**Hand-over after the visit to the university theatre**

The drama department and the engineering school want a full-size humanoid robot with a realistic face. It will act on stage beside people. They need two a year.

**On stage**
- It stands 1.6 m tall and walks slowly on its own two legs over a level floor, stepping across a 25 mm cable strip.
- It bows 25° from the waist and turns its head 60° each way.
- It lifts either arm level to the side within one second.
- It reaches 600 mm from the shoulder, takes a 0.5 kg prop from an actor and holds it.
- It looks at its partners, hears them, speaks with moving lips, and shows joy, anger and surprise.
- The front row sits 2 m away, and partners will touch its cheek.

**Power and handling**
- A scene lasts 20 minutes without a cable. Batteries are changed in the interval without tools.
- In rehearsal it runs from their 48 V, 50 A supply.
- The stage hoist limits it to 80 kg. It may hang in slings whenever it is off, but it performs without them.

**Safety**
- Someone beside it and an operator in the wings must each be able to cut all drive power. It must not restart by itself.
- Actors stand close. Where moving parts could crush a finger, ISO 13854 asks for a 25 mm gap.

**Place and upkeep**
- The stage is indoors and dry.
- Students will maintain it in a teaching workshop with plain machines, so they must be able to reach and replace worn drive parts.

**Our side**
We are a small prototype machine shop. We have no dedicated press tools, and we can't print anything longer than 380 mm.

---

**What one step asks of the legs**

Standing on one foot is the governing load. I budget 72 kg in all, with 14 kg in each leg, so the standing hip carries 58 kg. If the trunk stays upright, that mass hangs about 112 mm inside the hip: (44 × 90 + 14 × 180) / 58. This takes 58 × 9.81 × 0.112 = 64 N m.

Instead the legs sway 6° and the waist leans 10° before a foot lifts. The lever falls to about 67 mm and the torque to 38 N m. A roll axis at the waist is therefore part of walking.

The robot walks flat-footed. Bending hip and ankle by 20° and the knee by 40° lifts the sole 570 × (1 − cos 20°) = 34 mm.

**Keeping the drives inside a human outline**

The main joints use a brushed 48 V motor, a toothed belt and a flat strain-wave gear. A 150 W motor in line with the hip pitch gear would end 155 mm outside the hip centre, where the hanging hand is (118 mm). With the motor folded back beside the gear, little more than the belt and pulleys stands outside the plate. They end at 87 mm, under a shell at 95 mm.

The belt also supplies torque. On the 160:1 gear alone the motor gives 0.187 × 160 × 0.7 = 21 N m. The 42:16 pulleys raise that to 55 N m, so the gear's own 47 N m becomes the limit. That covers the 38 N m at 100°/s. Hip roll, hip pitch, knee, waist roll and both trunk axes share this drive, with a 110 N m peak. Hip and trunk can't use all of it: the smaller yaw gears next to them bear a tilt of only 91 N m.

The ankles use smaller gears. Ankle pitch peaks at 57 N m, which holds the centre of pressure within 57 / (72 × 9.81) = 81 mm of its axis. The toe is 160 mm out, so the robot can't stand on tiptoe.

**Forks and crossed axes**

The three hip axes meet at one point. A 7075 cross block carries the roll gear on one face and the pitch gear on another, with a stub axle and a thin ball bearing opposite each. The same block serves the trunk.

Two 5 mm dowels on a 40 mm circle carry each large gear's torque. At 110 N m each takes 2,750 N. Over 5 mm of engagement that is 110 MPa on the aluminium.

The gear's roller bearing already locates the joint, so the opposite bearing's outer ring slides and floats in its plate. A tight seat there would make the two fight.

Most of the gears have a bare hub, so a belt needs a shaft of its own. The 24 such gears that a belt drives each get a stainless shaft in two flanged bearings, inside a turned cover centred in the plate's pilot bore. The large pulley is dished over the cover's nose, which brings the belt's pull close to the bearings.

**Arms that hold a prop**

I estimate the arm at 5 kg with its centre 0.25 m out. Held level it takes 12.3 N m, and the prop at 0.6 m adds 2.9. The total of 15.2 N m compares with 16 N m rated at the shoulder, only 5% more on an estimated mass.

With the hand estimated at 0.6 kg, the first wrist bend needs 0.6 × 9.81 × 0.09 + 0.5 × 9.81 × 0.124 = 1.1 N m of its 1.2, which leaves hardly any margin. Arm yaw is the tight axis. With the upper arm level and the forearm level across it, forearm and prop need about 4.3 N m, and the drive is rated at 0.06 × 100 × 0.7 = 4.2. That misses a continuous hold, so the controller must limit this pose to short ones.

A motor for each digit would not fit: the geared motors are 64 mm long, the palm is 65 mm wide, and between knuckles and thumb there is height for two. Two span the hand, one above the other, for the index finger and for the other three together. A third turns the thumb. Links curl the outer finger joints.

At 0.35 N m and 50 mm from the knuckle, the two finger drives press the prop against the palm with 14 N. At a friction of 0.3 on two faces, they hold 8.4 N against the prop's 4.9 N. The thumb gives only 0.35 / 0.059 = 6 N at its tip, so a pinch holds 3.6 N and would drop the prop.

**A face that can be touched**

Hard moving segments would show gaps at 2 m and feel wrong under a hand. I use a 2.8 mm skin of very soft rubber over a printed resin skull. Servos directly behind every moving point would crowd the eyes and mouth, so thirteen small servos sit in racks and draw 20 steel wires to 14 buttons in the skin.

An 11 mm arm gives 5.5 mm of pull at 30°, and 0.2 / 0.011 = 18 N. Stretching a 30 mm strip of skin to double its length takes 0.09 × 2.8 × 30 = 7.6 N. The servos that raise the brows draw three wires each, so their lift is to be tested.

Jaw and tongue have their own servos. Each eye carries a camera as it pans and tilts, and the tilt servo sits inside the eyeball. Microphones are at the ears and a speaker is in the head. Four larger servos move the neck. The skin is moulded in three pieces and seamed behind the face and under the jaw.

**Making two a year**

Most of the frame is milled from aluminium plate, mostly 5, 6 and 8 mm thick: 6061 generally, and 7075 for blocks, lugs and a few highly loaded plates. Screws go into plate edges, and spring pins locate the plates that carry the drives of legs, trunk and shoulders. Students can remake such plates on a plain mill.

Shafts and stub axles are turned from stainless. Head brackets are laser-cut and bent, which needs no press tool. Body covers are sintered nylon, mostly with 3 mm walls, and all but the one on the back are filled and painted. The thigh shell is held to 378 mm to fit the printer.

**Power, stopping and wiring**

Two 48 V, 4.2 Ah packs and the rehearsal inlet each feed through an ideal diode, so none can charge another. A stop button behind the neck and a radio stop are in series with a safety relay. Either one drops the contactor, and so does a lost radio link. Only the start button closes it again. The logic supply stays on, so the motor encoders keep count.

Thirteen three-motor driver boards sit in the thighs, in the shanks and on the back. With all of them in the chest, six motor leads from each leg would have to cross the hip. Cables have service loops at the joints.

**Building and mending it**

The legs are built aside from the hip down and hung on the pelvis, which already holds the waist's roll drive. Waist deck, trunk and chest follow, with the arms already on the chest sides. The head goes on next and the chest shell last. Face wires are locked at the servo arms from behind, before the back skull closes. Later, a zip under the wig gives access.

Only the small pulley has flanges, so a belt slides off the large one once the motor is moved in its slots.

**Check against the brief**

The changes asked for below aren't in the model that follows. The brakes, the finger guards, the proof of the sling points and the weighing of arm and hand hold up its release.

- **Height:** met, 1.6 m to the top of the hair.
- **Mass:** 72 kg budgeted against 80, without the brakes and guards asked for below; to be weighed with them.
- **Slings:** not shown yet. Four M8 eye bolts stand in the chest roof. DIN 580 allows 140 kg on each in a straight pull, but with its whole thread in steel; here it has 8 mm of aluminium. Thread and roof must be worked out for the slings' angle, then proof-loaded.
- **Reach:** met, 677 mm to the fingertips. A prop held against the palm sits at about 595 mm.
- **Bow:** met, 30° with the arms moved clear of the legs. The trunk needs about 31 × 9.81 × 0.2 × sin 30° = 30 N m of its 47.
- **Head turn:** 70° of travel; the fold of the neck skin is to be tested.
- **Arm raise:** 92° of travel. One second with 0.3 s ramps needs 129°/s, and the axis gives 177. To be tested under load.
- **Step:** 34 mm by geometry; balance and joint sag are to be tested in slings.
- **Prop:** met for short holds against the palm. Missed in a pinch against the thumb, and for continuous holding in the arm yaw pose above. So props go into the palm, and for a longer hold in that pose the controller tilts the forearm 30° off level: 4.3 × cos 30° = 3.7 N m. In other poses continuous holding isn't shown, since the shoulder and the first wrist bend pass by under a tenth on estimated masses. Arm and hand must be weighed and both sums redone before release; if either fails, that axis needs a stronger drive.
- **Face, sight, hearing and speech:** provided; the effect at 2 m is to be tested.
- **Twenty minutes:** 403 Wh allows a mean of 1.2 kW; to be tested.
- **Rehearsal supply:** missed for the strongest moves. The 48 V inlet is fused at 50 A, and the strongest moves need the packs as well. On the inlet the controller holds the whole draw under 50 A, which slows them; walking on that is to be tested.
- **Battery change:** met without tools. With the arm raised, two thumb screws free each pack and it slides out sideways. Changed one at a time, the other pack keeps the arms up.
- **Stopping:** both stops cut all drive power, and there is no self-restart. A safe stop on stage is missed: there are no brakes, because they would add length and mass at every joint, and a stop without slings can therefore let the robot fall. Power-off brakes, with a hand release to free anyone caught, must hold legs, waist, trunk and shoulders when drive power goes, also while a pack is changed. Their room has to be worked out (behind the ankle pitch motor only 88 − 83 = 5 mm is free), their mass and the guards' kept within the 8 kg left, and a stop in mid-step tested in slings.
- **Finger gaps:** missed. The waist lugs keep over 25 mm to the ends of their windows, but at full roll the waist deck closes to about 1 mm from a hip yaw pulley, and many belts run open. Beside the knee the thigh shell is closed, about 89 − 87 = 2 mm clear of the pulley, because an opening there would let a finger onto the belt; from below and behind that belt can still be reached. Actors must keep their hands off the waist and joints. Guards must close off the belts, any other joint gap under 25 mm that a finger can enter, and the waist from outside, since none fits over the hip yaw pulley. Their shape has to be worked out over the full travel, and they make belts slower to reach. Only the hand must stay bare to grip, so its squeeze on a finger is to be measured.
- **Dry stage:** met; the robot has no protection against water.
- **Upkeep:** to be tested by a strip-down. Most belts are reached from outside or under screwed covers. The shoulder pitch belts lie inside the chest, the arm yaw and wrist twist motors inside their cups, and a worn gear means taking its joint apart. Bonded pulleys come off hot.

Two more limits remain. A deep crouch takes about 30 × 9.81 × 0.18 = 53 N m at each knee, which is above the rating and so brief. The controller limits extreme hip angles together, since the thigh would otherwise meet the pelvis.

design.py (build123d, millimetres) builds the pieces and their assembly, and ends with product, the parts list, where each made piece names the folder of its shop programs. Its other words: bodies: what moves as one, the first standing still; joins: how the copies of a body hold; joints: a tree, each at 0 in the pose drawn; stops: copies that meet at the end of a range; loops: pins that close a linkage; couples: gears, screws, belts and cables; cables: drawn only; order: each copy with the way it comes from, and how far; show: about six seconds of the product at work; bends: pressed aside as the other moves; yearly: how many are made in a year; spec: the ratings, loads, sizes and flows of such a product; drives: what moves each axis; tools: tool points with their payload; balances: it walks, flies, swims or balances. Part 1 of 6:

FILE: design.py
"""Thomas, a 1.6 m biped stage actor with a soft face and 61 axes.

Every piece is drawn about the joint that carries its link, for the robot's left side (+x); it faces -y.
"""

import math
from collections import defaultdict, namedtuple
from contextlib import contextmanager
from functools import cache, partial
from itertools import product as combinations

from build123d import *


# ---------------------------------------------------------------- skeleton
HIP_X, HIP_Z = 90, 705
THIGH, SHANK, ANKLE_Z = 290, 280, 135
TRUNK_Z = 250  # trunk axes above the hip axes
SHOULDER_X, SHOULDER_Z = 208, 260  # from the trunk axes
UPPER_ARM, FOREARM, WRIST = 275, 195, 40

STANCE = {"shoulder pitch": (10, 0), "shoulder roll": (5, 0), "elbow": (20, 26), "wrist twist": (-30, 0)}

# ---------------------------------------------------------------- stock and fits
LIGHT, PLATE, HEAVY = 5, 6, 8  # aluminium plate
SHEET_T = 2  # aluminium sheet, bent to an inside radius of its thickness
WALL = 3  # covers
LEAD_IN = 0.5
SLIP = 0.04  # comes off every pilot and spigot
PRESS = 0.02  # of bearings and pins
SPRING_PIN, PIN_DEPTH = 3.5, 6  # ISO 8752 in drilled holes; how far it goes into the second piece
PITCH = {1.6: 0.35, 2: 0.4, 2.5: 0.45, 3: 0.5, 4: 0.7, 5: 0.8, 6: 1, 8: 1.25}
CLEAR = {1.6: 1.8, 2: 2.4, 2.5: 2.9, 2.9: 3.4, 3: 3.4, 4: 4.5, 5: 5.5}
CAP_HEAD = {1.6: 3, 2: 3.8, 2.5: 4.5, 3: 5.5, 4: 7, 5: 8.5}
LENGTHS = (3, 4, 5, 6, 8, 10, 12, 14, 16, 18, 20, 22, 25, 30, 35, 40, 45, 50, 55, 60, 65, 70, 75, 80, 85, 90, 100)
CAP, BUTTON, TAPPING, FORMING, THUMB = "ISO4762", "ISO7380", "TAPPING", "thread-forming screw for plastics", "thumb screw with a black knurled knob"
X, Y, Z = Vector(1, 0, 0), Vector(0, 1, 0), Vector(0, 0, 1)
HERE = Location()
FOOT = (Align.CENTER, Align.CENTER, Align.MIN)


# ---------------------------------------------------------------- sketching
def at_x(x):
    """Sketch in y and z; it extrudes toward +x."""
    return Plane.YZ.offset(x)


def at_y(y):
    """Sketch in x and z; it extrudes toward -y."""
    return Plane.XZ.offset(-y)


def at_z(z):
    return Plane.XY.offset(z)


def polar(radius, angle):
    return radius * math.cos(math.radians(angle)), radius * math.sin(math.radians(angle))


def both(size):
    return -size, size


def outline(*corners):
    """A face through corners (u, v) or (u, v, radius)."""
    spots, turns = [Vector(c[0], c[1]) for c in corners], []
    for k, corner in enumerate(corners):
        here, radius = spots[k], corner[2] if len(corner) > 2 else 0
        back, on = (spots[k - 1] - here).normalized(), (spots[(k + 1) % len(spots)] - here).normalized()
        half = math.radians(back.get_angle(on)) / 2
        reach, crown = radius / math.tan(half), radius / math.sin(half) - radius
        turns.append((here + back * reach, here + (back + on).normalized() * crown, here + on * reach) if radius else (here,))
    edges = []
    for before, turn in zip(turns[-1:] + turns, turns):
        if (turn[0] - before[-1]).length > 1e-6:
            edges.append(Edge.make_line(before[-1], turn[0]))
        if len(turn) > 1:
            edges.append(Edge.make_three_point_arc(*turn))
    face = Face(Wire(edges))
    return face if face.normal_at().Z > 0 else -face


def symmetric(*corners):
    """An outline from its corners on the +u side."""
    return outline(*corners, *((-c[0], *c[1:]) for c in reversed(corners)))


def panel(u0, u1, v0, v1, radius=0):
    return outline((u0, v0, radius), (u1, v0, radius), (u1, v1, radius), (u0, v1, radius))


def lobes(*circles):
    """A face stretched round circles (u, v, radius), given anticlockwise; radius 0 is a corner."""
    ways = [math.degrees(math.atan2(b[1] - a[1], b[0] - a[0]) - math.acos((a[2] - b[2]) / math.dist(a[:2], b[:2]))) for a, b in zip(circles, circles[1:] + circles[:1])]
    rim = lambda c, angle: Vector(c[0], c[1]) + Vector(*polar(c[2], angle))
    edges = []
    for k, circle in enumerate(circles):
        sweep = (ways[k] - ways[k - 1]) % 360
        if circle[2] and 1e-6 < sweep < 359.99:
            edges.append(Edge.make_three_point_arc(*(rim(circle, ways[k - 1] + sweep * f) for f in (0, 0.5, 1))))
        edges.append(Edge.make_line(rim(circle, ways[k]), rim(circles[(k + 1) % len(circles)], ways[k])))
    return Face(Wire(edges))


def disc(d, u=0, v=0):
    return Face(Wire.make_circle(d / 2, Plane((u, v, 0))))


def cut(*faces):
    add(list(faces), mode=Mode.SUBTRACT)


def turned(*corners):
    """The solid that a profile of (diameter, z) sweeps about z."""
    return Solid.revolve(Face(Wire.make_polygon([(d / 2, 0, z) for d, z in corners])), 360, Axis.Z)


def half_section(*corners):
    """The face to revolve about z, from (diameter, z)."""
    return Face(Wire.make_polygon([(d / 2, 0, z) for d, z in corners]))


def facing(spot, way, across=None):
    """The place at spot whose z points along way."""
    return Location(Plane(spot, x_dir=across or (X if abs(Vector(way).X) < 0.9 else Y), z_dir=way))


def bore(spot, way, d, depth):
    """A plain hole from spot along way."""
    add(Solid.make_cylinder(d / 2, depth, Plane(spot, z_dir=way)), mode=Mode.SUBTRACT)


def socket(spot, way, wide, up=None):
    """A keyed recess for a plug, in a face that looks toward way."""
    mouth = Plane(facing(spot, way, up and Vector(up).cross(Vector(way))))
    add(Solid.extrude(mouth * symmetric((0.36 * wide, -0.36 * wide), (0.5 * wide, 0.36 * wide)), mouth.z_dir * -1.2), mode=Mode.SUBTRACT)


def grid(xs, ys, zs):
    return [Vector(*p) for p in combinations(*(v if isinstance(v, (tuple, list)) else (v,) for v in (xs, ys, zs)))]


def ring(place, circle, angles, z=0):
    return [(place * Pos(*polar(circle / 2, a), z)).position for a in angles]


def evenly(count, first=None):
    return [360 * k / count + (180 / count if first is None else first) for k in range(count)]


def along(rows, s):
    """The row at s, on curves that pass through the rows and never overshoot them."""
    s = min(max(s, rows[0][0]), rows[-1][0])
    k = max(i for i in range(len(rows) - 1) if rows[i][0] <= s)
    step, out = rows[k + 1][0] - rows[k][0], []
    t = (s - rows[k][0]) / step
    for c in range(1, len(rows[0])):
        rate = lambda i: (rows[i + 1][c] - rows[i][c]) / (rows[i + 1][0] - rows[i][0])
        blend = lambda p, q: 2 * p * q / (p + q) if p * q > 0 else 0
        p, q = blend(rate(max(k - 1, 0)), rate(k)), blend(rate(k), rate(min(k + 1, len(rows) - 2)))
        out.append((1 + 2 * t) * (1 - t) ** 2 * rows[k][c] + t * (1 - t) ** 2 * step * p + t * t * (3 - 2 * t) * rows[k + 1][c] + t * t * (t - 1) * step * q)
    return out


def steps(first, last, count):
    return [first + (last - first) * k / count for k in range(count + 1)]


def bow(z, x0, x1, front, shoulder, back, fullness):
    """A section at z: a bowed front from y = shoulder to front, and straight sides back from there."""
    middle, half, points = (x0 + x1) / 2, (x1 - x0) / 2, []
    for angle in steps(0, 180, 24):
        c, s = polar(1, angle)
        r = (abs(c) ** fullness + abs(s) ** fullness) ** (-1 / fullness)
        points.append(Vector(middle + half * r * c, shoulder + (front - shoulder) * r * s, z))
    corners = [points[-1], Vector(x0, back, z), Vector(x1, back, z), points[0]]
    arch = Edge.make_spline(points, [-Y * (shoulder - front) * 0.131, Y * (shoulder - front) * 0.131], parameters=list(range(25)), scale=False)
    return Wire([arch, *(Edge.make_line(a, b) for a, b in zip(corners, corners[1:]))])


# ---------------------------------------------------------------- the list of pieces
Piece = namedtuple("Piece", "make entry symmetry")
PIECES = {}
ALUMINIUM = dict(material="aluminium 6061-T6", finish="anodised aluminium")
STRONG = dict(material="aluminium 7075-T6", finish="anodised aluminium")
SHEET = dict(material="aluminium 5052-H32", finish="aluminium")
STAINLESS = dict(material="stainless steel 303", finish="stainless steel")
BLUE, WHITE, SILVER = (dict(material="PA12", finish=f"{colour} paint") for colour in ("#1d4fb0", "#eeeae6", "#c4c6cc"))


def made(name, stuff, symmetry=Plane.XZ, **more):
    """Lists a made piece. The right limb uses the same piece, turned over about its plane of symmetry; without one it has a mirrored piece."""

    def listed(make):
        PIECES[name] = Piece(cache(make), dict(folder=make.__name__.removeprefix("make_"), **stuff, **more), symmetry)
        return PIECES[name].make

    return listed


def bought(name, order_as, make, symmetry=Plane.XZ, **more):
    PIECES.setdefault(name, Piece(cache(make), dict(bought=order_as, **more), symmetry))
    return name


# ---------------------------------------------------------------- screws; those in metal threads go in with medium threadlocker
class Screws:
    """One size of screw at spots (under the heads), put in from way through grip mm into a thread no deeper than room.
    Spring pins at pins, driven flush, locate the two pieces and take the shear."""

    def __init__(self, d, spots, way, grip, room=None, kind=CAP, sunk=0, well=0, pins=()):
        self.d, self.spots, self.way, self.grip, self.kind, self.sunk, self.pins = d, spots, Vector(way), grip, kind, sunk, pins
        self.well = well  # how deep the head lies in a cover
        self.length = max(n for n in ((6.5, 9.5, 13, 16, 19) if kind == TAPPING else LENGTHS) if n <= grip + (room or 2.4 * d))

    def hole(self):
        d, clear = self.d, CLEAR[self.d]
        mouth = [(0, self.sunk), (CAP_HEAD[d] + 1, self.sunk), (CAP_HEAD[d] + 1, 0)] if self.sunk else [(0, 0)]
        if self.kind in (TAPPING, FORMING):
            return turned(*mouth, (clear, 0), (clear, -self.grip), (0.8 * d, -self.grip), (0.8 * d, -self.length - 1), (0, -self.length - 1))
        core, thread = round(d - PITCH[d], 2), self.length + 2 * PITCH[d]
        drilled = thread + 2 * PITCH[d]
        return turned(*mouth, (clear, 0), (clear, -self.grip), (d, -self.grip), (d, -thread), (core, -thread), (core, -drilled), (0, -drilled - 0.3 * core))

    def threads(self):
        """As a bought unit lists them."""
        return [dict(male=False, d=self.d, pitch=PITCH[self.d], **{"from": tuple(p - self.way * self.grip), "to": tuple(p - self.way * (self.length + 2 * PITCH[self.d]))}) for p in self.spots]


def pinned(d, row, way, grip, **more):
    """A row of screws with a spring pin in its first and its last gap. Plates that carry a drive have them; the plate that closes a fork is located by its bearing."""
    return Screws(d, row, way, grip, pins=[(row[0] + row[1]) / 2, (row[-2] + row[-1]) / 2], **more)


def drill(*patterns, at=HERE):
    """Clearance holes in the piece under the heads, tapped holes in the piece beyond."""
    add([screws.hole().moved(at * facing(p, screws.way)) for screws in patterns for p in screws.spots], mode=Mode.SUBTRACT)
    for screws in patterns:
        deep = screws.grip + PIN_DEPTH + 1
        for spot in screws.pins:
            add(turned((0, 0), (SPRING_PIN, 0), (SPRING_PIN, -deep), (0, -deep - 0.3 * SPRING_PIN)).moved(at * facing(spot, screws.way)), mode=Mode.SUBTRACT)


def make_screw(kind, d, length):
    head = CAP_HEAD[d] if kind == CAP else 1.9 * d
    shank = [(0, -length), (0.2 * d, -length), (d, 0.8 * d - length)] if kind in (TAPPING, FORMING) else [(0, -length), (0.76 * d, -length), (d, 0.12 * d - length)]
    high = {CAP: d, BUTTON: 0.55 * d}.get(kind, 0.83 * d)
    crown = {CAP: [(head, 0.9 * d), (head - 0.17 * d, d)], BUTTON: [(head, 0.08 * d), (0.8 * head, 0.35 * d), (0.45 * head, high)]}.get(kind, [(head, 0.45 * d), (0.66 * head, high)])
    with BuildPart() as screw:
        revolve(half_section(*shank, (d, 0), (head, 0), *crown, (0, high)), Axis.Z)
        with BuildSketch(at_z(high)):
            RegularPolygon((0.4 if kind == CAP else 0.32) * d, 6, major_radius=False)
        extrude(amount=-0.55 * high, mode=Mode.SUBTRACT)
    return screw.part


def make_set_screw(d, length):
    with BuildPart() as screw:
        revolve(half_section((0, -length), (0.76 * d, -length), (d, 0.12 * d - length), (d, 0), (0, 0)), Axis.Z)
        with BuildSketch():
            RegularPolygon(d / 4, 6, major_radius=False)
        extrude(amount=-0.4 * length, mode=Mode.SUBTRACT)
    return screw.part


def make_dowel(d, length):
    with BuildPart() as dowel:
        Cylinder(d / 2, length, align=FOOT)
        chamfer(dowel.edges().filter_by(GeomType.CIRCLE), d / 10)
    return dowel.part


def make_spring_pin(length):
    with BuildPart() as pin:
        revolve(half_section((2, 0), (SPRING_PIN, 0), (SPRING_PIN, LEAD_IN - length), (SPRING_PIN - 0.6, -length), (2, -length)), Axis.Z)
    return pin.part


STUD = 5  # the male thread of a standoff


def standoff_hole(length):
    return [(Vector(0, 0, length), -Z, 3, min(length - 1.5, 7))]


def make_standoff(length):
    """M3, male and female."""
    with BuildPart() as standoff:
        with BuildSketch():
            RegularPolygon(2.75, 6, major_radius=False)
        extrude(amount=length)
        add(turned((0, 0), (3, 0), (3, 0.4 - STUD), (2.2, -STUD), (0, -STUD)))
        tap(standoff_hole(length))
    return standoff.part


def make_thumb_screw(d, length):
    with BuildPart() as screw:
        revolve(half_section((0, -length), (0.76 * d, -length), (d, 0.12 * d - length), (d, 0), (2 * d, 0), (2 * d, d), (4 * d, d), (4 * d, 2.5 * d), (3.4 * d, 2.9 * d), (0, 3 * d)), Axis.Z)
        with BuildSketch(at_z(d)):
            with PolarLocations(2.1 * d, 12):
                Circle(d / 4)
        extrude(amount=2 * d, mode=Mode.SUBTRACT)
    return screw.part


CLINCH_HOLE = 4.2


def make_clinch_nut():
    with BuildPart() as nut:
        revolve(half_section((3, -0.9), (CLINCH_HOLE, -0.9), (CLINCH_HOLE, 0), (6.3, 0), (6.3, 1.5), (3, 1.5)), Axis.Z)
    return nut.part


def make_insert(d, length):
    with BuildPart() as insert:
        revolve(half_section((d, 0), (d + 1, 0), (d + 1, -length), (d, -length)), Axis.Z)
    return insert.part


def make_sleeve(inside, outside, length):
    with BuildPart() as sleeve:
        with BuildSketch():
            Circle(outside / 2)
            Circle(inside / 2, mode=Mode.SUBTRACT)
        extrude(amount=length)
    return sleeve.part


# ---------------------------------------------------------------- bearings and stub axles
Bearing = namedtuple("Bearing", "number bore outside width flange flange_width", defaults=[0, 0])
LEG_BEARING, ARM_BEARING, NECK_BEARING = Bearing(6803, 17, 26, 5), Bearing(6800, 10, 19, 5), Bearing(6806, 30, 42, 7)
INPUT_BEARING = Bearing("F688", 8, 16, 5, 18, 1.1)
INNER_RING = 2.9  # how much wider than its bore a bearing's inner ring is
SEAT_PLAY, END_FLOAT = 0.02, 0.3


def make_outer_ring(bearing):
    inside = bearing.bore + INNER_RING + 0.1
    with BuildPart() as outer:
        add(make_sleeve(inside, bearing.outside, bearing.width))
        if bearing.flange:
            with Locations((0, 0, bearing.width - bearing.flange_width)):
                add(make_sleeve(inside, bearing.flange, bearing.flange_width))
    return outer.part


def bearing_seat(bearing, spot, way, play=SEAT_PLAY, end_float=END_FLOAT):
    """A seat from spot along way, with a lead-in and a lip. In a fork the gear's own bearing fixes the link, so the outer ring slides (G7) and floats."""
    d, deep = bearing.outside + play, bearing.width + end_float
    add(turned((0, 0), (d + 2 * LEAD_IN, 0), (d, LEAD_IN), (d, deep), (bearing.outside - 3, deep), (bearing.outside - 3, HEAVY), (0, HEAVY)).moved(facing(spot, way)), mode=Mode.SUBTRACT)


# ---------------------------------------------------------------- drives
# Flat strain-wave units with a crossed-roller output bearing, which bears a tilt of 156, 91 and 64 N m in sizes 25, 20 and 17.
# Sizes 11 to 25 come with a bare hub: a motor's shaft carries it, or an input shaft in a cover on the plate's back. Size 8 has a shaft of its own.
Gear = namedtuple("Gear", "size outside length circle screw pilot flange out_circle out_screw spigot shaft grams rated peak dowel ratio", defaults=[0, 100])
GEAR_25 = Gear(25, 85, 37, 74, 4, 46, 60, 40, 5, 16, 6, 1200, 47, 110, 5, 160)
GEAR_20 = Gear(20, 70, 30, 60, 4, 36, 48, 30, 4, 12, 6, 650, 28, 57, 4)
GEAR_17 = Gear(17, 62, 27, 54, 3, 32, 42, 30, 4, 12, 6, 460, 16, 37, 4)
GEAR_14 = Gear(14, 55, 25, 47, 3, 30, 34, 22, 3, 8, 6, 350, 5.4, 19)
GEAR_11 = Gear(11, 42, 22, 35, 2.5, 24, 28, 22, 3, 8, 6, 180, 5, 11)
GEAR_8 = Gear(8, 31, 18, 25, 2, 16, 20, 14, 2, 5, 3, 100, 2.4, 4.8)
EFFICIENCY = 0.7
PILOT_LENGTH, SPIGOT_LENGTH, FLANGE_PROUD = 2.5, 3.5, 1.5
HUB_GRAMS = 5  # the hub's share of a unit's mass
INPUT_BOSS = 5  # of size 8: it holds the outer bearing of the unit's shaft, close to the pulley
# Input cover and shaft, measured outward from the plate's back
INPUT_FLANGE, INPUT_SPIGOT, INPUT_NOSE, INPUT_COLLAR = 2, 3, 21, 10
INPUT_D, INPUT_ENDS, INPUT_SEATS, INPUT_SHOULDER = 6, (-18, 15), (-2, 4), 9.5
OUTPUT_ANGLES = (30, 150, 210, 330)  # two such patterns pass each other in a cross block
DOWEL_ANGLES, DOWEL_LENGTH = (90, 270), 12  # half of each dowel is in the flange; they carry the torque of the larger gears
DOWEL_PLAY = 0.1  # in the driven piece, so that the spigot alone centres it; retaining compound fills it
DOWEL_SLIP = 0.02  # h8 dowels slide into the flange's H7 holes with the same compound: a press would load the unit's roller bearing

# Brushed 48 V motors with 512-line encoders: N m at rated current and at the driver's limit, rpm.
# The four larger ones are given one flange and shaft, so that they share pulleys and slots
Motor = namedtuple("Motor", "watts d length encoder boss shaft reach circle screw grams rated peak rpm")
MOTOR_150 = Motor(150, 40, 71, 12, 13, 6, 20, 22, 3, 500, 0.187, 0.66, 7000)
MOTOR_60 = Motor(60, 30, 68, 12, 13, 6, 20, 22, 3, 270, 0.088, 0.32, 7760)
MOTOR_40 = Motor(40, 38, 44, 9, 13, 6, 20, 22, 3, 270, 0.06, 0.24, 6400)
MOTOR_22 = Motor(22, 29, 45, 9, 13, 6, 20, 22, 3, 170, 0.03, 0.16, 7700)
MOTOR_14 = Motor(14, 22, 34, 6, 8, 3, 13, 16, 2, 70, 0.014, 0.05, 10000)
MOTOR_5 = Motor(5, 17, 26, 6, 6, 3, 13, 14, 2, 30, 0.0053, 0.016, 9500)
FLAT = 0.5  # depth of the flat on the shafts of motors and gears

Belt = namedtuple("Belt", "profile pitch width thick large small hub flange set_screw")
MAIN_BELT = Belt("GT 3M", 3, 6, 1.2, 42, 16, 5, 1, 3)
WRIST_BELT = Belt("GT 2M", 2, 3, 0.8, 40, 12, 3.5, 0.5, 2)
PULLEY_GAP = 1  # between plate and hub
TENSION = 3  # length of the motor's slots
BRIDGE_HIGH, BRIDGE_WIDE, BRIDGE_LONG, BRIDGE_CHANNEL = 27, 46, 30, 30
SENSOR_SIDE, SENSOR_SEAT, SENSOR_LUG, LUG_HOLES = 7, 5, 3, [(-1, v) for v in both(6)]
VANE_T = 1
# A vane's flag covers one whole side of the travel, so that the sensor tells which way its edge lies.
# Its two edges are in degrees from the bolt pattern's long axis
Vane = namedtuple("Vane", "name gear edges")
VANE_25, VANE_20, VANE_17 = Vane("Home vane 25", GEAR_25, (38, 80)), Vane("Home vane 20", GEAR_20, (38, 64)), Vane("Home vane 17", GEAR_17, (38, 78))
VANE_14, ARM_VANE = Vane("Home vane 14", GEAR_14, (46, 26)), Vane("Arm yaw vane", GEAR_14, (90, 190))
SHOULDER_VANE = Vane("Shoulder pitch vane", GEAR_20, (-55, 103))
VANE_11, VANE_8 = Vane("Home vane 11", GEAR_11, (90, 190)), Vane("Home vane 8", GEAR_8, (0, 52))


def turned_toward(place, way):
    """The quarter turn of place whose y looks most toward way."""
    return max((place * Rot(0, 0, angle) for angle in (0, 180, 90, 270)), key=lambda turn: round(Plane(turn).y_dir.dot(way), 3))


class Drive:
    """Gear and motor of one axis, about its joint. The gear sits on a plate at seat and gives its output toward way.
    The motor lies centres away, toward beside: next to the gear, or on a bridge behind the belt; with no centres it is in line.
    Its socket looks toward lead. The home sensor, at that angle, sees a vane or else an edge of the driven piece."""

    def __init__(self, gear, motor, seat, way, beside, centres=0, plate=PLATE, screws=6, clock=0, home=0, vane=None, bridge=False, lead=X + Y):
        self.gear, self.motor, self.centres, self.plate, self.home, self.bridge, self.screws = gear, motor, centres, plate, home, bridge, screws
        self.way, self.place = Vector(way), facing(seat, way, Vector(beside))
        self.belt = WRIST_BELT if gear is GEAR_8 else MAIN_BELT
        self.flange, self.vane = self.place * Pos(0, 0, gear.length) * Rot(0, 0, clock), VANE_T if vane else 0
        self.out, self.flag = self.flange * Pos(0, 0, self.vane), vane
        head = lambda d: BUTTON if d > 2.5 else CAP
        self.covered, self.back = bool(centres) and gear is not GEAR_8, self.place * Pos(0, 0, -plate) * Rot(180, 0, 0)
        stack = plate + INPUT_FLANGE * self.covered
        self.housing = Screws(gear.screw, ring(self.place, gear.circle, evenly(screws), -stack), -self.way, stack, 2 * gear.screw, head(gear.screw))
        if bridge:
            self.motor_place, grip = self.place * Pos(centres, 0, -plate - BRIDGE_HIGH) * Rot(180, 0, 0), PLATE
            self.bridge_screws = Screws(4, ring(self.place * Pos(centres, 0, 0), (BRIDGE_WIDE + BRIDGE_CHANNEL) / 2, (90, 270)), way, plate, kind=BUTTON)
        elif centres:
            self.motor_place, grip = self.place * Pos(centres, 0, 0), plate
        else:
            self.motor_place, grip = self.place * Pos(0, 0, -plate) * Rot(180, 0, 0), plate - PILOT_LENGTH - 2.5
        self.motor_way, self.case_place = Plane(self.motor_place).z_dir, turned_toward(self.motor_place, lead)
        self.rotor_place = self.motor_place * Rot(0, 0, 90 if self.covered and not bridge else 0)  # its flat looks where a key reaches the pulley's set screw
        self.motor_screws = Screws(motor.screw, ring(self.motor_place, motor.circle, (90, 270), -grip), -self.motor_way, grip, 1.7 * motor.screw, head(motor.screw))
        self.sensor_place = self.place * Rot(0, 0, home) * Pos(gear.outside / 2 + SENSOR_SIDE / 2 + 1, 0, 0)
        self.small_sensor = gear is GEAR_8 or not centres  # screwed down by its lugs, from the gear's side
        if self.small_sensor:
            self.sensor_screw = Screws(2, [(self.sensor_place * Pos(*hole, SENSOR_LUG)).position for hole in LUG_HOLES], self.way, SENSOR_LUG, 5)
        else:
            self.sensor_screw = Screws(3, ring(self.sensor_place, 0, (0,), -plate), -self.way, plate, 6, BUTTON)

    def output(self, grip, sunk=0):
        """The screws that hold grip mm of the driven link on the output flange."""
        return Screws(self.gear.out_screw, ring(self.out, self.gear.out_circle, OUTPUT_ANGLES, grip), self.way, grip + self.vane, 2.4 * self.gear.out_screw, sunk=sunk)

    def vane_place(self):
        """Of the four ways that it fits the bolts, one that brings an edge over the sensor, with the flag away from the motor's side."""
        ways = [self.flange * Pos(0, 0, VANE_T / 2) * Rot(flip, 0, turn) for flip in (0, 180) for turn in (0, 180)]
        off = lambda way, spot: [round((edge - spot).length, 2) for edge in ring(way, self.gear.outside, self.flag.edges)]
        return min(ways, key=lambda way: (min(off(way, self.sensor_place.position)), -sum(off(way, (self.place * Pos(self.gear.outside, 0, 0)).position))))

    def ratings(self):
        """N m and degrees a second at the joint. Each driver's current limit is set so that the gear's peak is not passed."""
        ratio = self.gear.ratio * (self.belt.large / self.belt.small if self.centres else 1)
        torque = lambda motor, gear: math.floor(10 * min(motor * ratio * EFFICIENCY, gear)) / 10
        return dict(rated=torque(self.motor.rated, self.gear.rated), peak=torque(self.motor.peak, self.gear.peak), speed=round(self.motor.rpm * 6 / ratio))


def drive_seat(drive, at=HERE):
    """In the plate that carries a drive: the gear's pilot bore and bolt circle, and slots that tension the belt."""
    motor, back = drive.motor, Plane(at * drive.place).offset(-drive.plate)
    with BuildSketch() as openings:
        Circle(drive.gear.pilot / 2)
        if drive.bridge:
            with Locations([(drive.centres, v) for v in both((BRIDGE_WIDE + BRIDGE_CHANNEL) / 4)]):
                SlotCenterToCenter(TENSION, CLEAR[4])
        else:
            with Locations((drive.centres, 0)):
                SlotCenterToCenter(TENSION, motor.boss + 0.2)
            with Locations([(drive.centres, v) for v in both(motor.circle / 2)]):
                SlotCenterToCenter(TENSION, CLEAR[motor.screw])
    extrude(back * openings.sketch, drive.plate, back.z_dir, mode=Mode.SUBTRACT)
    drill(drive.housing, drive.sensor_screw, at=at)


def output_seat(drive, grip, at=HERE, sunk=0):
    """In the driven piece: an H7 bore for the gear's spigot, its four screws and its dowels."""
    bore((at * drive.out).position, drive.way, drive.gear.spigot, grip + sunk)
    drill(drive.output(grip, sunk), at=at)
    dowel_holes(drive.gear, at * drive.out, grip)


def dowel_holes(gear, face, thick):
    """Reamed: through a plate, or blind into a block."""
    d, deep = gear.dowel + DOWEL_PLAY, min(thick, DOWEL_LENGTH / 2 + 2)
    for spot in ring(face, gear.out_circle, DOWEL_ANGLES) if gear.dowel else []:
        add(turned((0, 0), (d, 0), (d, deep), (0, deep + 0.3 * d)).moved(facing(spot, Plane(face).z_dir)), mode=Mode.SUBTRACT)


def flatted(d, z0, z1):
    """A shaft with a flat toward -x for the set screw."""
    with BuildPart() as shaft:
        with BuildSketch(at_z(z0)):
            Circle(d / 2)
            cut(panel(-d, FLAT - d / 2, -d, d))
        extrude(amount=z1 - z0)
    return shaft.part


def gear_holes(gear, count):
    return [(p, Z, gear.screw, 2.4 * gear.screw) for p in ring(HERE, gear.circle, evenly(count))]


def tap(holes):
    """Tapped holes (mouth, way, d, depth) of a bought unit."""
    add([Solid.make_cylinder(d / 2, depth, Plane(p, z_dir=way)) for p, way, d, depth in holes], mode=Mode.SUBTRACT)


def threads(holes):
    return [{"male": False, "d": d, "pitch": PITCH[d], "from": tuple(p), "to": tuple(p + way * depth)} for p, way, d, depth in holes]


def flange_holes(gear):
    return [(p, -Z, gear.out_screw, 2.7 * gear.out_screw) for p in ring(HERE, gear.out_circle, OUTPUT_ANGLES)]


def motor_holes(motor):
    return [(p, Z, motor.screw, 2.4 * motor.screw) for p in ring(HERE, motor.circle, evenly(4, 0))]


def flange_depth(gear):
    return 3 * gear.out_screw + 1


def make_gear_housing(gear, count, input_shaft):
    top, floor, pilot, room = gear.length - FLANGE_PROUD, gear.length - flange_depth(gear) - 0.1, gear.pilot - SLIP, gear.shaft + 4.1
    seam = 0.45 * gear.length
    with BuildPart() as housing:
        revolve(half_section((room, -PILOT_LENGTH), (pilot - 1, -PILOT_LENGTH), (pilot, LEAD_IN - PILOT_LENGTH), (pilot, 0), (gear.outside, 0), (gear.outside, seam - 0.5), (gear.outside - 1, seam), (gear.outside, seam + 0.5), (gear.outside, top - 1), (gear.outside - 2, top), (gear.flange + 0.1, top), (gear.flange + 0.1, floor), (room, floor)), Axis.Z)
        if input_shaft:
            add(turned((room, 0), (1.5 * gear.shaft + 8, 0), (1.5 * gear.shaft + 8, -INPUT_BOSS), (room, -INPUT_BOSS)))
        tap(gear_holes(gear, count))
    return housing.part


def make_gear_flange(gear):
    spigot, deep = gear.spigot - SLIP, flange_depth(gear)
    with BuildPart() as flange:
        revolve(half_section((0, -deep), (gear.flange, -deep), (gear.flange, 0), (spigot, 0), (spigot, SPIGOT_LENGTH - LEAD_IN), (spigot - 1, SPIGOT_LENGTH), (0, SPIGOT_LENGTH)), Axis.Z)
        tap(flange_holes(gear))
        for spot in ring(HERE, gear.out_circle, DOWEL_ANGLES) if gear.dowel else []:
            bore(spot, -Z, gear.dowel + DOWEL_SLIP, DOWEL_LENGTH / 2)
    return flange.part


def make_wave_generator(gear, reach=0, socket=0):
    """With a shaft that reaches out to the pulley, or with a socket for a shaft with a flat."""
    top = gear.length - flange_depth(gear) - 0.2
    with BuildPart() as generator:
        with BuildSketch(at_z(-PILOT_LENGTH)):
            Circle(gear.shaft / 2 + 2)
        extrude(amount=top + PILOT_LENGTH)
        if socket:
            add(flatted(socket + SLIP, -PILOT_LENGTH, top - 1), mode=Mode.SUBTRACT)
        else:
            add(flatted(gear.shaft, -reach, -PILOT_LENGTH))
    return generator.part


def input_cover(gear, count):
    """Centred in the plate's pilot bore and held by the gear's bolts. Both bearings of the input shaft sit in its one bore, with their flanges on its ends."""
    b, spigot, rim = INPUT_BEARING, gear.pilot - SLIP, gear.outside - 2
    seat, room, floor, end = b.outside + SEAT_PLAY, b.flange + 1, INPUT_SEATS[0] + b.flange_width, INPUT_SEATS[1] + b.width - b.flange_width
    with BuildPart() as cover:
        revolve(half_section((room, -INPUT_SPIGOT), (spigot - 1, -INPUT_SPIGOT), (spigot, LEAD_IN - INPUT_SPIGOT), (spigot, 0), (rim, 0), (rim, INPUT_FLANGE - 1), (rim - 2, INPUT_FLANGE),
                             (INPUT_NOSE, INPUT_FLANGE), (INPUT_NOSE, end), (seat + 0.6, end), (seat, end - 0.3), (seat, floor + 0.3), (seat + 0.6, floor), (room, floor)), Axis.Z)
        drill(Screws(gear.screw, ring(HERE, gear.circle, evenly(count), INPUT_FLANGE), Z, INPUT_FLANGE))
    return cover.part


@made("Input cover 25", ALUMINIUM)
def make_input_cover_25():
    return input_cover(GEAR_25, 12)


@made("Input cover 20", ALUMINIUM)
def make_input_cover_20():
    return input_cover(GEAR_20, 12)


@made("Input cover 17", ALUMINIUM)
def make_input_cover_17():
    return input_cover(GEAR_17, 6)


@made("Input cover 14", ALUMINIUM)
def make_input_cover_14():
    return input_cover(GEAR_14, 6)


INPUT_FLATS = (INPUT_ENDS[0], -INPUT_SPIGOT - 0.2), (INPUT_SHOULDER + 0.2, INPUT_ENDS[1])


@made("Input shaft", STAINLESS)
def make_input_shaft():
    """One flat drives the gear's hub; the pulley's set screw bears on the other. Its bearings are pressed on up to the collar."""
    (first, last), journal = INPUT_ENDS, INPUT_BEARING.bore + PRESS / 4  # k5
    with BuildPart() as shaft:
        revolve(half_section((0, first), (INPUT_D - 1, first), (INPUT_D, first + LEAD_IN), (INPUT_D, -INPUT_SPIGOT), (INPUT_COLLAR, -INPUT_SPIGOT), (INPUT_COLLAR, INPUT_SEATS[0]), (journal, INPUT_SEATS[0]),
                             (journal, INPUT_SHOULDER - 0.3), (journal - 0.6, INPUT_SHOULDER), (INPUT_D, INPUT_SHOULDER), (INPUT_D, last - LEAD_IN), (INPUT_D - 1, last), (0, last)), Axis.Z)
        with BuildSketch(at_x(FLAT - INPUT_D / 2)):
            add([panel(-INPUT_D, INPUT_D, *ends) for ends in INPUT_FLATS])
        extrude(amount=-FLAT, mode=Mode.SUBTRACT)
    return shaft.part


def motor_socket(motor):
    return facing((0, motor.d / 2, motor.length + motor.encoder / 2), Y)


def make_motor_case(motor):
    d, n, room = motor.d, motor.length, motor.shaft + 0.1
    with BuildPart() as case:
        revolve(half_section((room, -1.5), (motor.boss, -1.5), (motor.boss, 0), (d, 0), (d, n - 1), (d - 2, n), (0.8 * d, n), (0.8 * d, n + motor.encoder), (0, n + motor.encoder), (0, n / 2 + 0.1), (room, n / 2 + 0.1)), Axis.Z)
        add(Solid.make_box(0.3 * d, d / 2, motor.encoder - 0.5, Plane((-0.15 * d, 0, n))))
        socket(motor_socket(motor).position, Y, 0.24 * d, Z)
        tap(motor_holes(motor))
    return case.part


def make_motor_shaft(motor):
    with BuildPart() as shaft:
        with BuildSketch(at_z(-2)):
            Circle(motor.shaft / 2)
        extrude(amount=motor.length / 2 + 2)
        add(flatted(motor.shaft, -motor.reach, -2))
    return shaft.part


def tip_radius(belt, teeth):
    return round(teeth * belt.pitch / math.tau - belt.pitch / 8, 2)


def pulley_width(belt):
    return belt.hub + 2 * belt.flange + belt.width + 1


def hub_radius(belt, shaft):
    return shaft / 2 + belt.set_screw + 0.5


def dished(belt, teeth):
    """The large main pulley has no hub: it is counterbored to reach over the input cover's nose, so that the belt pulls close to the bearings."""
    return belt is MAIN_BELT and teeth == belt.large


def pulley_hole(belt, teeth, shaft):
    radius, z = (tip_radius(belt, teeth), INPUT_SHOULDER - PULLEY_GAP + pulley_width(belt)) if dished(belt, teeth) else (hub_radius(belt, shaft), belt.hub)
    return [(Vector(-radius, 0, -z / 2), X, belt.set_screw, radius - 1)]


def make_pulley(belt, teeth, shaft):
    """Its hub is on z = 0 and its teeth below. Only the small one has flanges: the belt slides onto the large one from the side."""
    tip, hub, wide, hole = 2 * tip_radius(belt, teeth), 2 * hub_radius(belt, shaft), pulley_width(belt), shaft + SEAT_PLAY
    flange = belt.flange if teeth == belt.small else 0
    first, last, dish = -belt.hub - flange, flange - wide, PULLEY_GAP - INPUT_SHOULDER
    top, across = (dish, INPUT_NOSE + 3) if dished(belt, teeth) else (0, hub)
    with BuildPart() as pulley:
        revolve(half_section((hole, top), (across, top), (across, -belt.hub), (tip, -belt.hub), (tip, -wide), (hole, -wide)), Axis.Z)
        if flange:
            with BuildSketch(at_z(first), at_z(-wide)):
                Circle(tip / 2 + 2 * flange)
                Circle(hole / 2, mode=Mode.SUBTRACT)
            extrude(amount=flange)
        with BuildSketch(at_z(last)):
            with PolarLocations(tip / 2 - 0.1 * belt.pitch, teeth):
                Circle(0.3 * belt.pitch)
        extrude(amount=first - last, mode=Mode.SUBTRACT)
        tap(pulley_hole(belt, teeth, shaft))
    return pulley.part


def belt_length(belt, centres):
    spread = (belt.large - belt.small) * belt.pitch / math.tau
    return belt.pitch * round((2 * centres + spread**2 / centres) / belt.pitch + (belt.large + belt.small) / 2)


def make_belt(belt, centres):
    """Its back, lying on the tips of both pulleys."""
    loop = lambda more: lobes((0, 0, tip_radius(belt, belt.large) + more), (centres, 0, tip_radius(belt, belt.small) + more))
    with BuildPart() as band:
        with BuildSketch():
            add(loop(belt.thick))
            cut(loop(0))
        extrude(amount=belt.width)
    return band.part


SENSOR_HOLE, SENSOR_SOCKET = [(Vector(0, 0, 0), Z, 3, 7)], facing((SENSOR_SIDE / 2, 0, 11), X)


def make_home_sensor():
    with BuildPart() as sensor:
        Box(SENSOR_SIDE, SENSOR_SIDE, 22, align=FOOT)
        bore((0, 0, 22), -Z, 3, 0.5)  # its eye
        socket(SENSOR_SOCKET.position, X, 4, Z)
        tap(SENSOR_HOLE)
    return sensor.part


def make_small_home_sensor():
    with BuildPart() as sensor:
        Box(SENSOR_SIDE, SENSOR_SIDE, 15, align=FOOT)
        with BuildSketch():
            add(panel(-SENSOR_SIDE / 2, SENSOR_SIDE / 2 - 2, -SENSOR_SIDE - 1.5, SENSOR_SIDE + 1.5, 2))
            cut(*(disc(CLEAR[2], *hole) for hole in LUG_HOLES))
        extrude(amount=SENSOR_LUG)
        bore((0, 0, 15), -Z, 3, 0.5)  # its eye
        socket(SENSOR_SOCKET.position, X, 4, Z)
    return sensor.part


def home_vane(flag):
    """Clamped between the gear's flange and the driven piece."""
    gear = flag.gear
    reach = gear.outside / 2 + SENSOR_SIDE
    with BuildPart() as vane:
        with BuildSketch():
            Circle(reach)
            add(outline((0, 0), *(polar(2 * reach, a) for a in steps(*flag.edges, 2))), mode=Mode.INTERSECT)
            Circle(gear.out_circle / 2 + 1.2 * gear.out_screw)
            cut(disc(gear.spigot + 0.4), *(disc(CLEAR[gear.out_screw], *polar(gear.out_circle / 2, a)) for a in OUTPUT_ANGLES + DOWEL_ANGLES * bool(gear.dowel)))
        extrude(amount=VANE_T / 2, both=True)
    return vane.part


@made(VANE_25.name, SHEET, Plane.XY)
def make_home_vane_25():
    return home_vane(VANE_25)


@made(VANE_20.name, SHEET, Plane.XY)
def make_home_vane_20():
    return home_vane(VANE_20)


@made(SHOULDER_VANE.name, SHEET, Plane.XY)
def make_shoulder_pitch_vane():
    return home_vane(SHOULDER_VANE)


@made(VANE_17.name, SHEET, Plane.XY)
def make_home_vane_17():
    return home_vane(VANE_17)


@made(VANE_14.name, SHEET, Plane.XY)
def make_home_vane_14():
    return home_vane(VANE_14)


@made(ARM_VANE.name, SHEET, Plane.XY)
def make_arm_yaw_vane():
    return home_vane(ARM_VANE)


@made(VANE_11.name, SHEET, Plane.XY)
def make_home_vane_11():
    return home_vane(VANE_11)


@made(VANE_8.name, SHEET, Plane.XY)
def make_home_vane_8():
    return home_vane(VANE_8)


@made("Motor bridge", ALUMINIUM)
def make_motor_bridge():
    with BuildPart() as bridge:
        with BuildSketch():
            RectangleRounded(BRIDGE_LONG, BRIDGE_WIDE, 2)
            Circle(MOTOR_150.boss / 2 + 0.1, mode=Mode.SUBTRACT)
        extrude(amount=-BRIDGE_HIGH)
        with BuildSketch(at_z(-PLATE)):
            Rectangle(BRIDGE_LONG, BRIDGE_CHANNEL)
        extrude(amount=-BRIDGE_HIGH, mode=Mode.SUBTRACT)
        drill(Screws(3, grid(0, both(MOTOR_150.circle / 2), -PLATE), -Z, PLATE))
        drill(Screws(4, grid(0, both((BRIDGE_WIDE + BRIDGE_CHANNEL) / 4), -BRIDGE_HIGH - HEAVY), -Z, HEAVY))
    return bridge.part


Stub = namedtuple("Stub", "name gear d flange length bearing")
LARGE_STUB = Stub("Large stub axle", GEAR_25, 50, 5, 16, LEG_BEARING)
SMALL_STUB = Stub("Small stub axle", GEAR_17, 40, 4, 9, LEG_BEARING)
ELBOW_STUB = Stub("Elbow stub axle", GEAR_14, 30, 4, 9, ARM_BEARING)


def stub_axle(stub):
    """A hollow axle opposite a gear, with the gear's spigot and bolt pattern."""
    gear, journal, end = stub.gear, stub.bearing.bore - SEAT_PLAY, stub.length + stub.bearing.width
    hollow, spigot, neck = gear.spigot - 4, gear.spigot - SLIP, stub.bearing.bore + 2.5
    with BuildPart() as axle:
        revolve(half_section((hollow, -PILOT_LENGTH), (spigot - 1, -PILOT_LENGTH), (spigot, LEAD_IN - PILOT_LENGTH), (spigot, 0), (stub.d, 0), (stub.d, stub.flange), (neck, stub.flange), (neck, stub.length), (journal, stub.length), (journal, end - LEAD_IN), (journal - 1, end), (hollow, end)), Axis.Z)
        drill(Screws(gear.out_screw, ring(HERE, gear.out_circle, OUTPUT_ANGLES, stub.flange), Z, stub.flange))
    return axle.part


@made(LARGE_STUB.name, STAINLESS)
def make_large_stub_axle():
    return stub_axle(LARGE_STUB)


@made(SMALL_STUB.name, STAINLESS)
def make_small_stub_axle():
    return stub_axle(SMALL_STUB)


@made(ELBOW_STUB.name, STAINLESS)
def make_elbow_stub_axle():
    return stub_axle(ELBOW_STUB)


# ---------------------------------------------------------------- force sensors
# Six axes; bolted through to the gear's flange, and tapped on the far face for the next link; its amplifier is inside
Cell = namedtuple("Cell", "name d high gear circle screw grams finish lead")
FOOT_CELL = Cell("Ankle force sensor", 80, 23, GEAR_17, 64, 5, 550, "dark grey paint", -X)
ARM_CELL = Cell("Arm force sensor", 56, 20, GEAR_14, 42, 4, 180, "#1f3f7a paint", X)
CELL_FLANGE, CELL_WEB = 7, 12  # the flange before it, and how much of it the bolts pass


def cell_holes(cell):
    return [(p, -Z, cell.screw, 2 * cell.screw) for p in ring(HERE, cell.circle, evenly(4), cell.high)]


def cell_pins(cell, z, place=HERE):
    return ring(place, cell.circle, (90, 270), z)


def cell_socket(cell):
    return facing(cell.lead * cell.d / 2 + Z * cell.high / 2, cell.lead)


def make_force_sensor(cell):
    gear = cell.gear
    with BuildPart() as sensor:
        Cylinder(cell.d / 2, cell.high, align=FOOT)
        chamfer(sensor.edges().filter_by(GeomType.CIRCLE), 1)
        bore((0, 0, 0), Z, gear.spigot, cell.high)
        drill(Screws(gear.out_screw, ring(HERE, gear.out_circle, OUTPUT_ANGLES, CELL_WEB), Z, CELL_WEB, sunk=cell.high - CELL_WEB))
        socket(cell_socket(cell).position, cell.lead, 7, Z)
        tap(cell_holes(cell))
        for spot in cell_pins(cell, cell.high):
            bore(spot, -Z, SPRING_PIN, PIN_DEPTH + 1)
    return sensor.part


def cell_flange(cell, d):
    gear, spigot, end, seat = cell.gear, cell.gear.spigot - SLIP, CELL_FLANGE + PILOT_LENGTH, SPIGOT_LENGTH + 0.5
    with BuildPart() as flange:
        revolve(half_section((0, seat), (gear.spigot, seat), (gear.spigot, 0), (gear.flange, 0), (gear.flange, 3), (d - 1, 3), (d, 3.5), (d, CELL_FLANGE - 0.5), (d - 1, CELL_FLANGE), (spigot, CELL_FLANGE), (spigot, end - LEAD_IN), (spigot - 1, end), (0, end)), Axis.Z)
        bore((0, 0, 0), Z, gear.spigot - 4, end)
        drill(Screws(gear.out_screw, ring(HERE, gear.out_circle, OUTPUT_ANGLES, CELL_FLANGE), Z, CELL_FLANGE))
        dowel_holes(gear, HERE, CELL_FLANGE)
    return flange.part


# ---------------------------------------------------------------- cable clips
CLIP_BASE = 12


def make_cable_clip(inside):
    """A bonded base with a closed tie; the cables run along x."""
    with BuildPart() as clip:
        with BuildSketch(at_x(0)):
            add(disc(inside + 2, 0, 2 + inside / 2))
            cut(disc(inside, 0, 2 + inside / 2))
        extrude(amount=1.8, both=True)
        Box(CLIP_BASE, CLIP_BASE, 1.8, align=FOOT)
    return clip.part


# ---------------------------------------------------------------- driver board: a signal processor and three full bridges
BOARD_W, BOARD_H, BOARD_T, BOARD_EDGE, SPACER = 84, 72, 1.6, 4, 6
BOARD_HOLES = list(combinations(both(BOARD_W / 2 - BOARD_EDGE), both(BOARD_H / 2 - BOARD_EDGE)))
MOTOR_PLUGS, ENCODER_PLUGS = [(x, 22.5) for x in (-22.3, 0, 22.3)], [(x, -31.5) for x in (-13.5, 0, 13.5)]
POWER_PLUGS, BUS_PLUGS = [(-36, -16), (37.7, 14)], [(x, -31.5) for x in both(26.5)]  # 48 V comes in at the first and goes on at the second


@made("Driver board", dict(material="FR4", finish="black plastic"), Plane.YZ)
def make_driver_board():
    with BuildPart() as board:
        with BuildSketch():
            RectangleRounded(BOARD_W, BOARD_H, 2)
            with Locations(BOARD_HOLES):
                Circle(1.6, mode=Mode.SUBTRACT)
        extrude(amount=BOARD_T)
    return board.part


@made("Small driver board", dict(material="FR4", finish="black plastic"), Plane.YZ)
def make_small_driver_board():
    """For the motors of wrists and hands: the same copper, with shunts that measure their small currents."""
    return make_driver_board()


def board_screws(place):
    """The studs of a board's spacers, which stand on place; their holes are tapped through."""
    return Screws(3, [(place * Pos(u, v, SPACER)).position for u, v in BOARD_HOLES], Plane(place).z_dir, SPACER, PLATE)


# ================================================================ legs
# ---------------------------------------------------------------- hip, about its centre
PELVIS_Z, PELVIS_T, HIP_TOP_T = 104, 10, 12  # underside of the pelvis plate; the two plates that carry the body on one leg
HIP_TOP, PELVIS_TOP = PELVIS_Z - GEAR_20.length - HIP_TOP_T, PELVIS_Z + PELVIS_T
HIP_FRONT, HIP_DISC, HIP_NECK = -80, 47, 30
THIGH_OUT, THIGH_IN, THIGH_HALF = 64, -52, 48  # inner faces of the side plates, and half their depth
HIP_YAW = Drive(GEAR_20, MOTOR_60, (0, 0, PELVIS_Z), -Z, Y, 82, PELVIS_T, screws=12, clock=90, home=134)
HIP_ROLL = Drive(GEAR_25, MOTOR_150, (0, HIP_FRONT, 0), Y, -Z, 68, HEAVY, screws=12, home=148, vane=VANE_25, lead=-X)
HIP_PITCH = Drive(GEAR_25, MOTOR_150, (THIGH_OUT, 0, 0), -X, -Z, 150, HEAVY, screws=12, clock=90, home=-107, vane=VANE_25)
BLOCK_OUT, BLOCK_IN = THIGH_OUT - GEAR_25.length - VANE_T, THIGH_IN + LARGE_STUB.length
BLOCK_FRONT, BLOCK_BACK, BLOCK_HALF = HIP_FRONT + GEAR_25.length + VANE_T, 30, 25
HIP_BACK = BLOCK_BACK + LARGE_STUB.length
HIP_FRONT_SCREWS = pinned(4, grid((-24, -8, 8, 24), HIP_FRONT - HEAVY / 2, HIP_TOP + HIP_TOP_T), Z, HIP_TOP_T)
IDLERS, IDLER_D, IDLER_HIGH = grid(both(17.5), HIP_FRONT - HEAVY, -48), 10, 14.5  # they run on the back of the roll belt
HIP_BACK_SCREWS = Screws(3, grid((-16, 0, 16), HIP_BACK + PLATE / 2, HIP_TOP + HIP_TOP_T), Z, HIP_TOP_T)


@made("Hip top plate", STRONG, Plane.YZ)
def make_hip_top_plate():
    with BuildPart() as plate:
        with BuildSketch(at_z(HIP_TOP)):
            add(symmetric((HIP_NECK, HIP_FRONT - HEAVY, 2), (HIP_NECK - 3, 20, 30), (22, HIP_BACK + PLATE, 2)))
        extrude(amount=HIP_TOP_T)
        with BuildSketch(at_z(HIP_TOP)):  # the pitch gear leans into these
            add([disc(70, x, 0) for x in both(55)])
        extrude(amount=HIP_TOP_T - HEAVY, mode=Mode.SUBTRACT)
        output_seat(HIP_YAW, HIP_TOP_T)
        drill(HIP_FRONT_SCREWS, HIP_BACK_SCREWS)
    return plate.part


@made("Hip roll plate", ALUMINIUM, at_y(HIP_FRONT - HEAVY / 2))
def make_hip_roll_plate():
    with BuildPart() as plate:
        with BuildSketch(at_y(HIP_FRONT)) as shape:
            Circle(HIP_DISC)
            add([panel(-HIP_NECK, HIP_NECK, 0, HIP_TOP), lobes((0, 0, 21), (0, -HIP_ROLL.centres, 21))])
            fillet([v for v in shape.vertices() if abs(math.hypot(v.X, v.Y) - HIP_DISC) < 0.01 and abs(v.Y) > 1], 8)
            cut(*(disc(3, p.X, p.Z) for p in IDLERS), *(disc(CLEAR[3], x, 45) for x in (-12, 0, 12)))
        extrude(amount=HEAVY)
        drive_seat(HIP_ROLL)
        drill(HIP_FRONT_SCREWS)
    return plate.part


def make_idler():
    with BuildPart() as idler:
        revolve(half_section((0, -STUD), (3, -STUD), (3, 0), (6, 0), (6, 7), (IDLER_D, 7), (IDLER_D, IDLER_HIGH), (6, IDLER_HIGH), (5.5, IDLER_HIGH + 0.5), (0, IDLER_HIGH + 0.5)), Axis.Z)
        with BuildSketch(at_z(IDLER_HIGH + 0.5)):
            RegularPolygon(1.25, 6, major_radius=False)
        extrude(amount=-2, mode=Mode.SUBTRACT)
    return idler.part


@made("Hip back plate", ALUMINIUM, Plane.YZ)
def make_hip_back_plate():
    with BuildPart() as plate:
        with BuildSketch(at_y(HIP_BACK + PLATE)):
            add(lobes((0, 0, 22), (22, HIP_TOP, 0), (-22, HIP_TOP, 0)))
            cut(panel(-11, 11, 24, HIP_TOP - 18, 6))
        extrude(amount=PLATE)
        bearing_seat(LEG_BEARING, (0, HIP_BACK, 0), Y)
        drill(HIP_BACK_SCREWS)
    return plate.part

@made("Cross block", STRONG, Plane.XY)
def make_cross_block():
    """Of the hips and the trunk: tie bolts draw each stub axle and the block onto the gear opposite.."""
    with BuildPart() as block:
        with BuildSketch():
            add(panel(BLOCK_IN, BLOCK_OUT, BLOCK_FRONT, BLOCK_BACK, 3))
            cut(panel(BLOCK_IN + 12, BLOCK_OUT - 12, BLOCK_FRONT + 12, BLOCK_BACK - 12, 6.5))
        extrude(amount=BLOCK_HALF, both=True)
        output_seat(HIP_ROLL, BLOCK_BACK - BLOCK_FRONT)
        output_seat(HIP_PITCH, BLOCK_OUT - BLOCK_IN)
    return block.part


# ---------------------------------------------------------------- thigh, about the hip
AT_KNEE = Pos(0, 0, -THIGH)
KNEE = Drive(GEAR_25, MOTOR_150, (THIGH_OUT, 0, 0), -X, Z, 75, HEAVY, screws=12, home=-43, vane=VANE_25)
THIGH_WEB_TOP, THIGH_WEB_END = -140, -232
THIGH_WEB_Y = THIGH_HALF - PLATE / 2
THIGH_ROWS = (THIGH_WEB_TOP - 18, (THIGH_WEB_TOP + THIGH_WEB_END) / 2, THIGH_WEB_END + 18)
THIGH_OUT_SCREWS = [pinned(3, grid(THIGH_OUT + HEAVY, y, THIGH_ROWS), X, HEAVY, kind=BUTTON) for y in both(THIGH_WEB_Y)]
THIGH_IN_SCREWS = Screws(3, grid(THIGH_IN - PLATE, both(THIGH_WEB_Y), THIGH_ROWS), -X, PLATE, kind=BUTTON)
THIGH_BOARD = facing(((THIGH_OUT + THIGH_IN) / 2, -THIGH_HALF, THIGH_ROWS[1]), -Y)
THIGH_CLIP = facing((THIGH_IN, 30, -132), X)
SHELL_OUT, SHELL_IN, SHELL_BOSS_Y = 95, -65, -34
SHELL_OUT_SCREWS = Screws(3, grid(THIGH_OUT + HEAVY + 3, SHELL_BOSS_Y, (-122, -200)), X, 3, kind=BUTTON, well=22)
SHELL_IN_SCREWS = Screws(3, grid(SHELL_IN, SHELL_BOSS_Y, (-150, -205)), -X, THIGH_IN - PLATE - SHELL_IN, 6, BUTTON)


@made("Thigh outer plate", ALUMINIUM, at_x(THIGH_OUT + HEAVY / 2))
def make_thigh_outer_plate():
    sensor = HIP_PITCH.sensor_place.position
    with BuildPart() as plate:
        with BuildSketch(at_x(THIGH_OUT)):
            add(lobes((0, 0, THIGH_HALF), (0, -THIGH, THIGH_HALF)))
            add(lobes((0, 0, THIGH_HALF), (sensor.Y, sensor.Z, SENSOR_SEAT)))  # the seat of the hip's home sensor, under the shell
            cut(panel(-16, 16, -106, -62, 10))
        extrude(amount=HEAVY)
        drive_seat(HIP_PITCH)
        drive_seat(KNEE, AT_KNEE)
        drill(*THIGH_OUT_SCREWS, SHELL_OUT_SCREWS)
    return plate.part


@made("Thigh inner plate", ALUMINIUM)
def make_thigh_inner_plate():
    with BuildPart() as plate:
        with BuildSketch(at_x(THIGH_IN - PLATE)):
            add(lobes((0, -THIGH, 28), (THIGH_HALF - 20, THIGH_WEB_END, 20), (THIGH_HALF - 20, THIGH_WEB_TOP - 2, 20), (20 - THIGH_HALF, THIGH_WEB_TOP - 2, 20), (20 - THIGH_HALF, THIGH_WEB_END, 20)))
            add(symmetric((THIGH_HALF - 10, THIGH_WEB_TOP), (THIGH_HALF - 10, -122), (17, -122, 12), (17, -40, 30), (24, 0, 30), (16, 23, 16)))  # narrow where it passes the waist's motor
            cut(panel(-24, 24, -235, -150, 10))
        extrude(amount=PLATE)
        with BuildSketch(at_x(THIGH_IN)):  # the hip's roll motor leans into this
            add(panel(-THIGH_HALF, THIGH_HALF, -74, -44))
        extrude(amount=-PLATE / 2, mode=Mode.SUBTRACT)
        for z in (0, -THIGH):
            bearing_seat(LEG_BEARING, (THIGH_IN, 0, z), -X)
        drill(THIGH_IN_SCREWS, SHELL_IN_SCREWS)
        drill(SHELL_IN_SCREWS, at=Pos(0, -2 * SHELL_BOSS_Y, 0))  # for the other leg's shell
    return plate.part


@made("Thigh cross plate", ALUMINIUM, at_y(-THIGH_WEB_Y))
def make_thigh_cross_plate():
    with BuildPart() as plate:
        with BuildSketch(at_y(PLATE - THIGH_HALF)):
            add(panel(THIGH_IN, THIGH_OUT, THIGH_WEB_END, THIGH_WEB_TOP))
            cut(panel(THIGH_IN + 28, THIGH_OUT - 28, THIGH_WEB_END + 20, THIGH_WEB_TOP - 20, 8))
        extrude(amount=PLATE)
        drill(*THIGH_OUT_SCREWS, THIGH_IN_SCREWS, board_screws(THIGH_BOARD))
    return plate.part


# z, outer side, front; 378 long to fit the printer
THIGH_SHELL = [(-335, 89, -52), (-300, 93, -72), (-260, SHELL_OUT, -88), (-190, SHELL_OUT, -104), (-110, SHELL_OUT, -112), (-40, SHELL_OUT, -100), (10, 94, -80), (43, 90, -56)]
SHELL_BACK, HIP_WINDOW, KNEE_WINDOW, SCOOP_END, SCOOP_SIDE = 78, -88, -262, -134, 50
PELVIS_RELIEF, RELIEF_X, RELIEF_LAND = 143, SHELL_IN + 10, -88  # its radius about the hip, its floor, and the y at which the front wall ends in a land
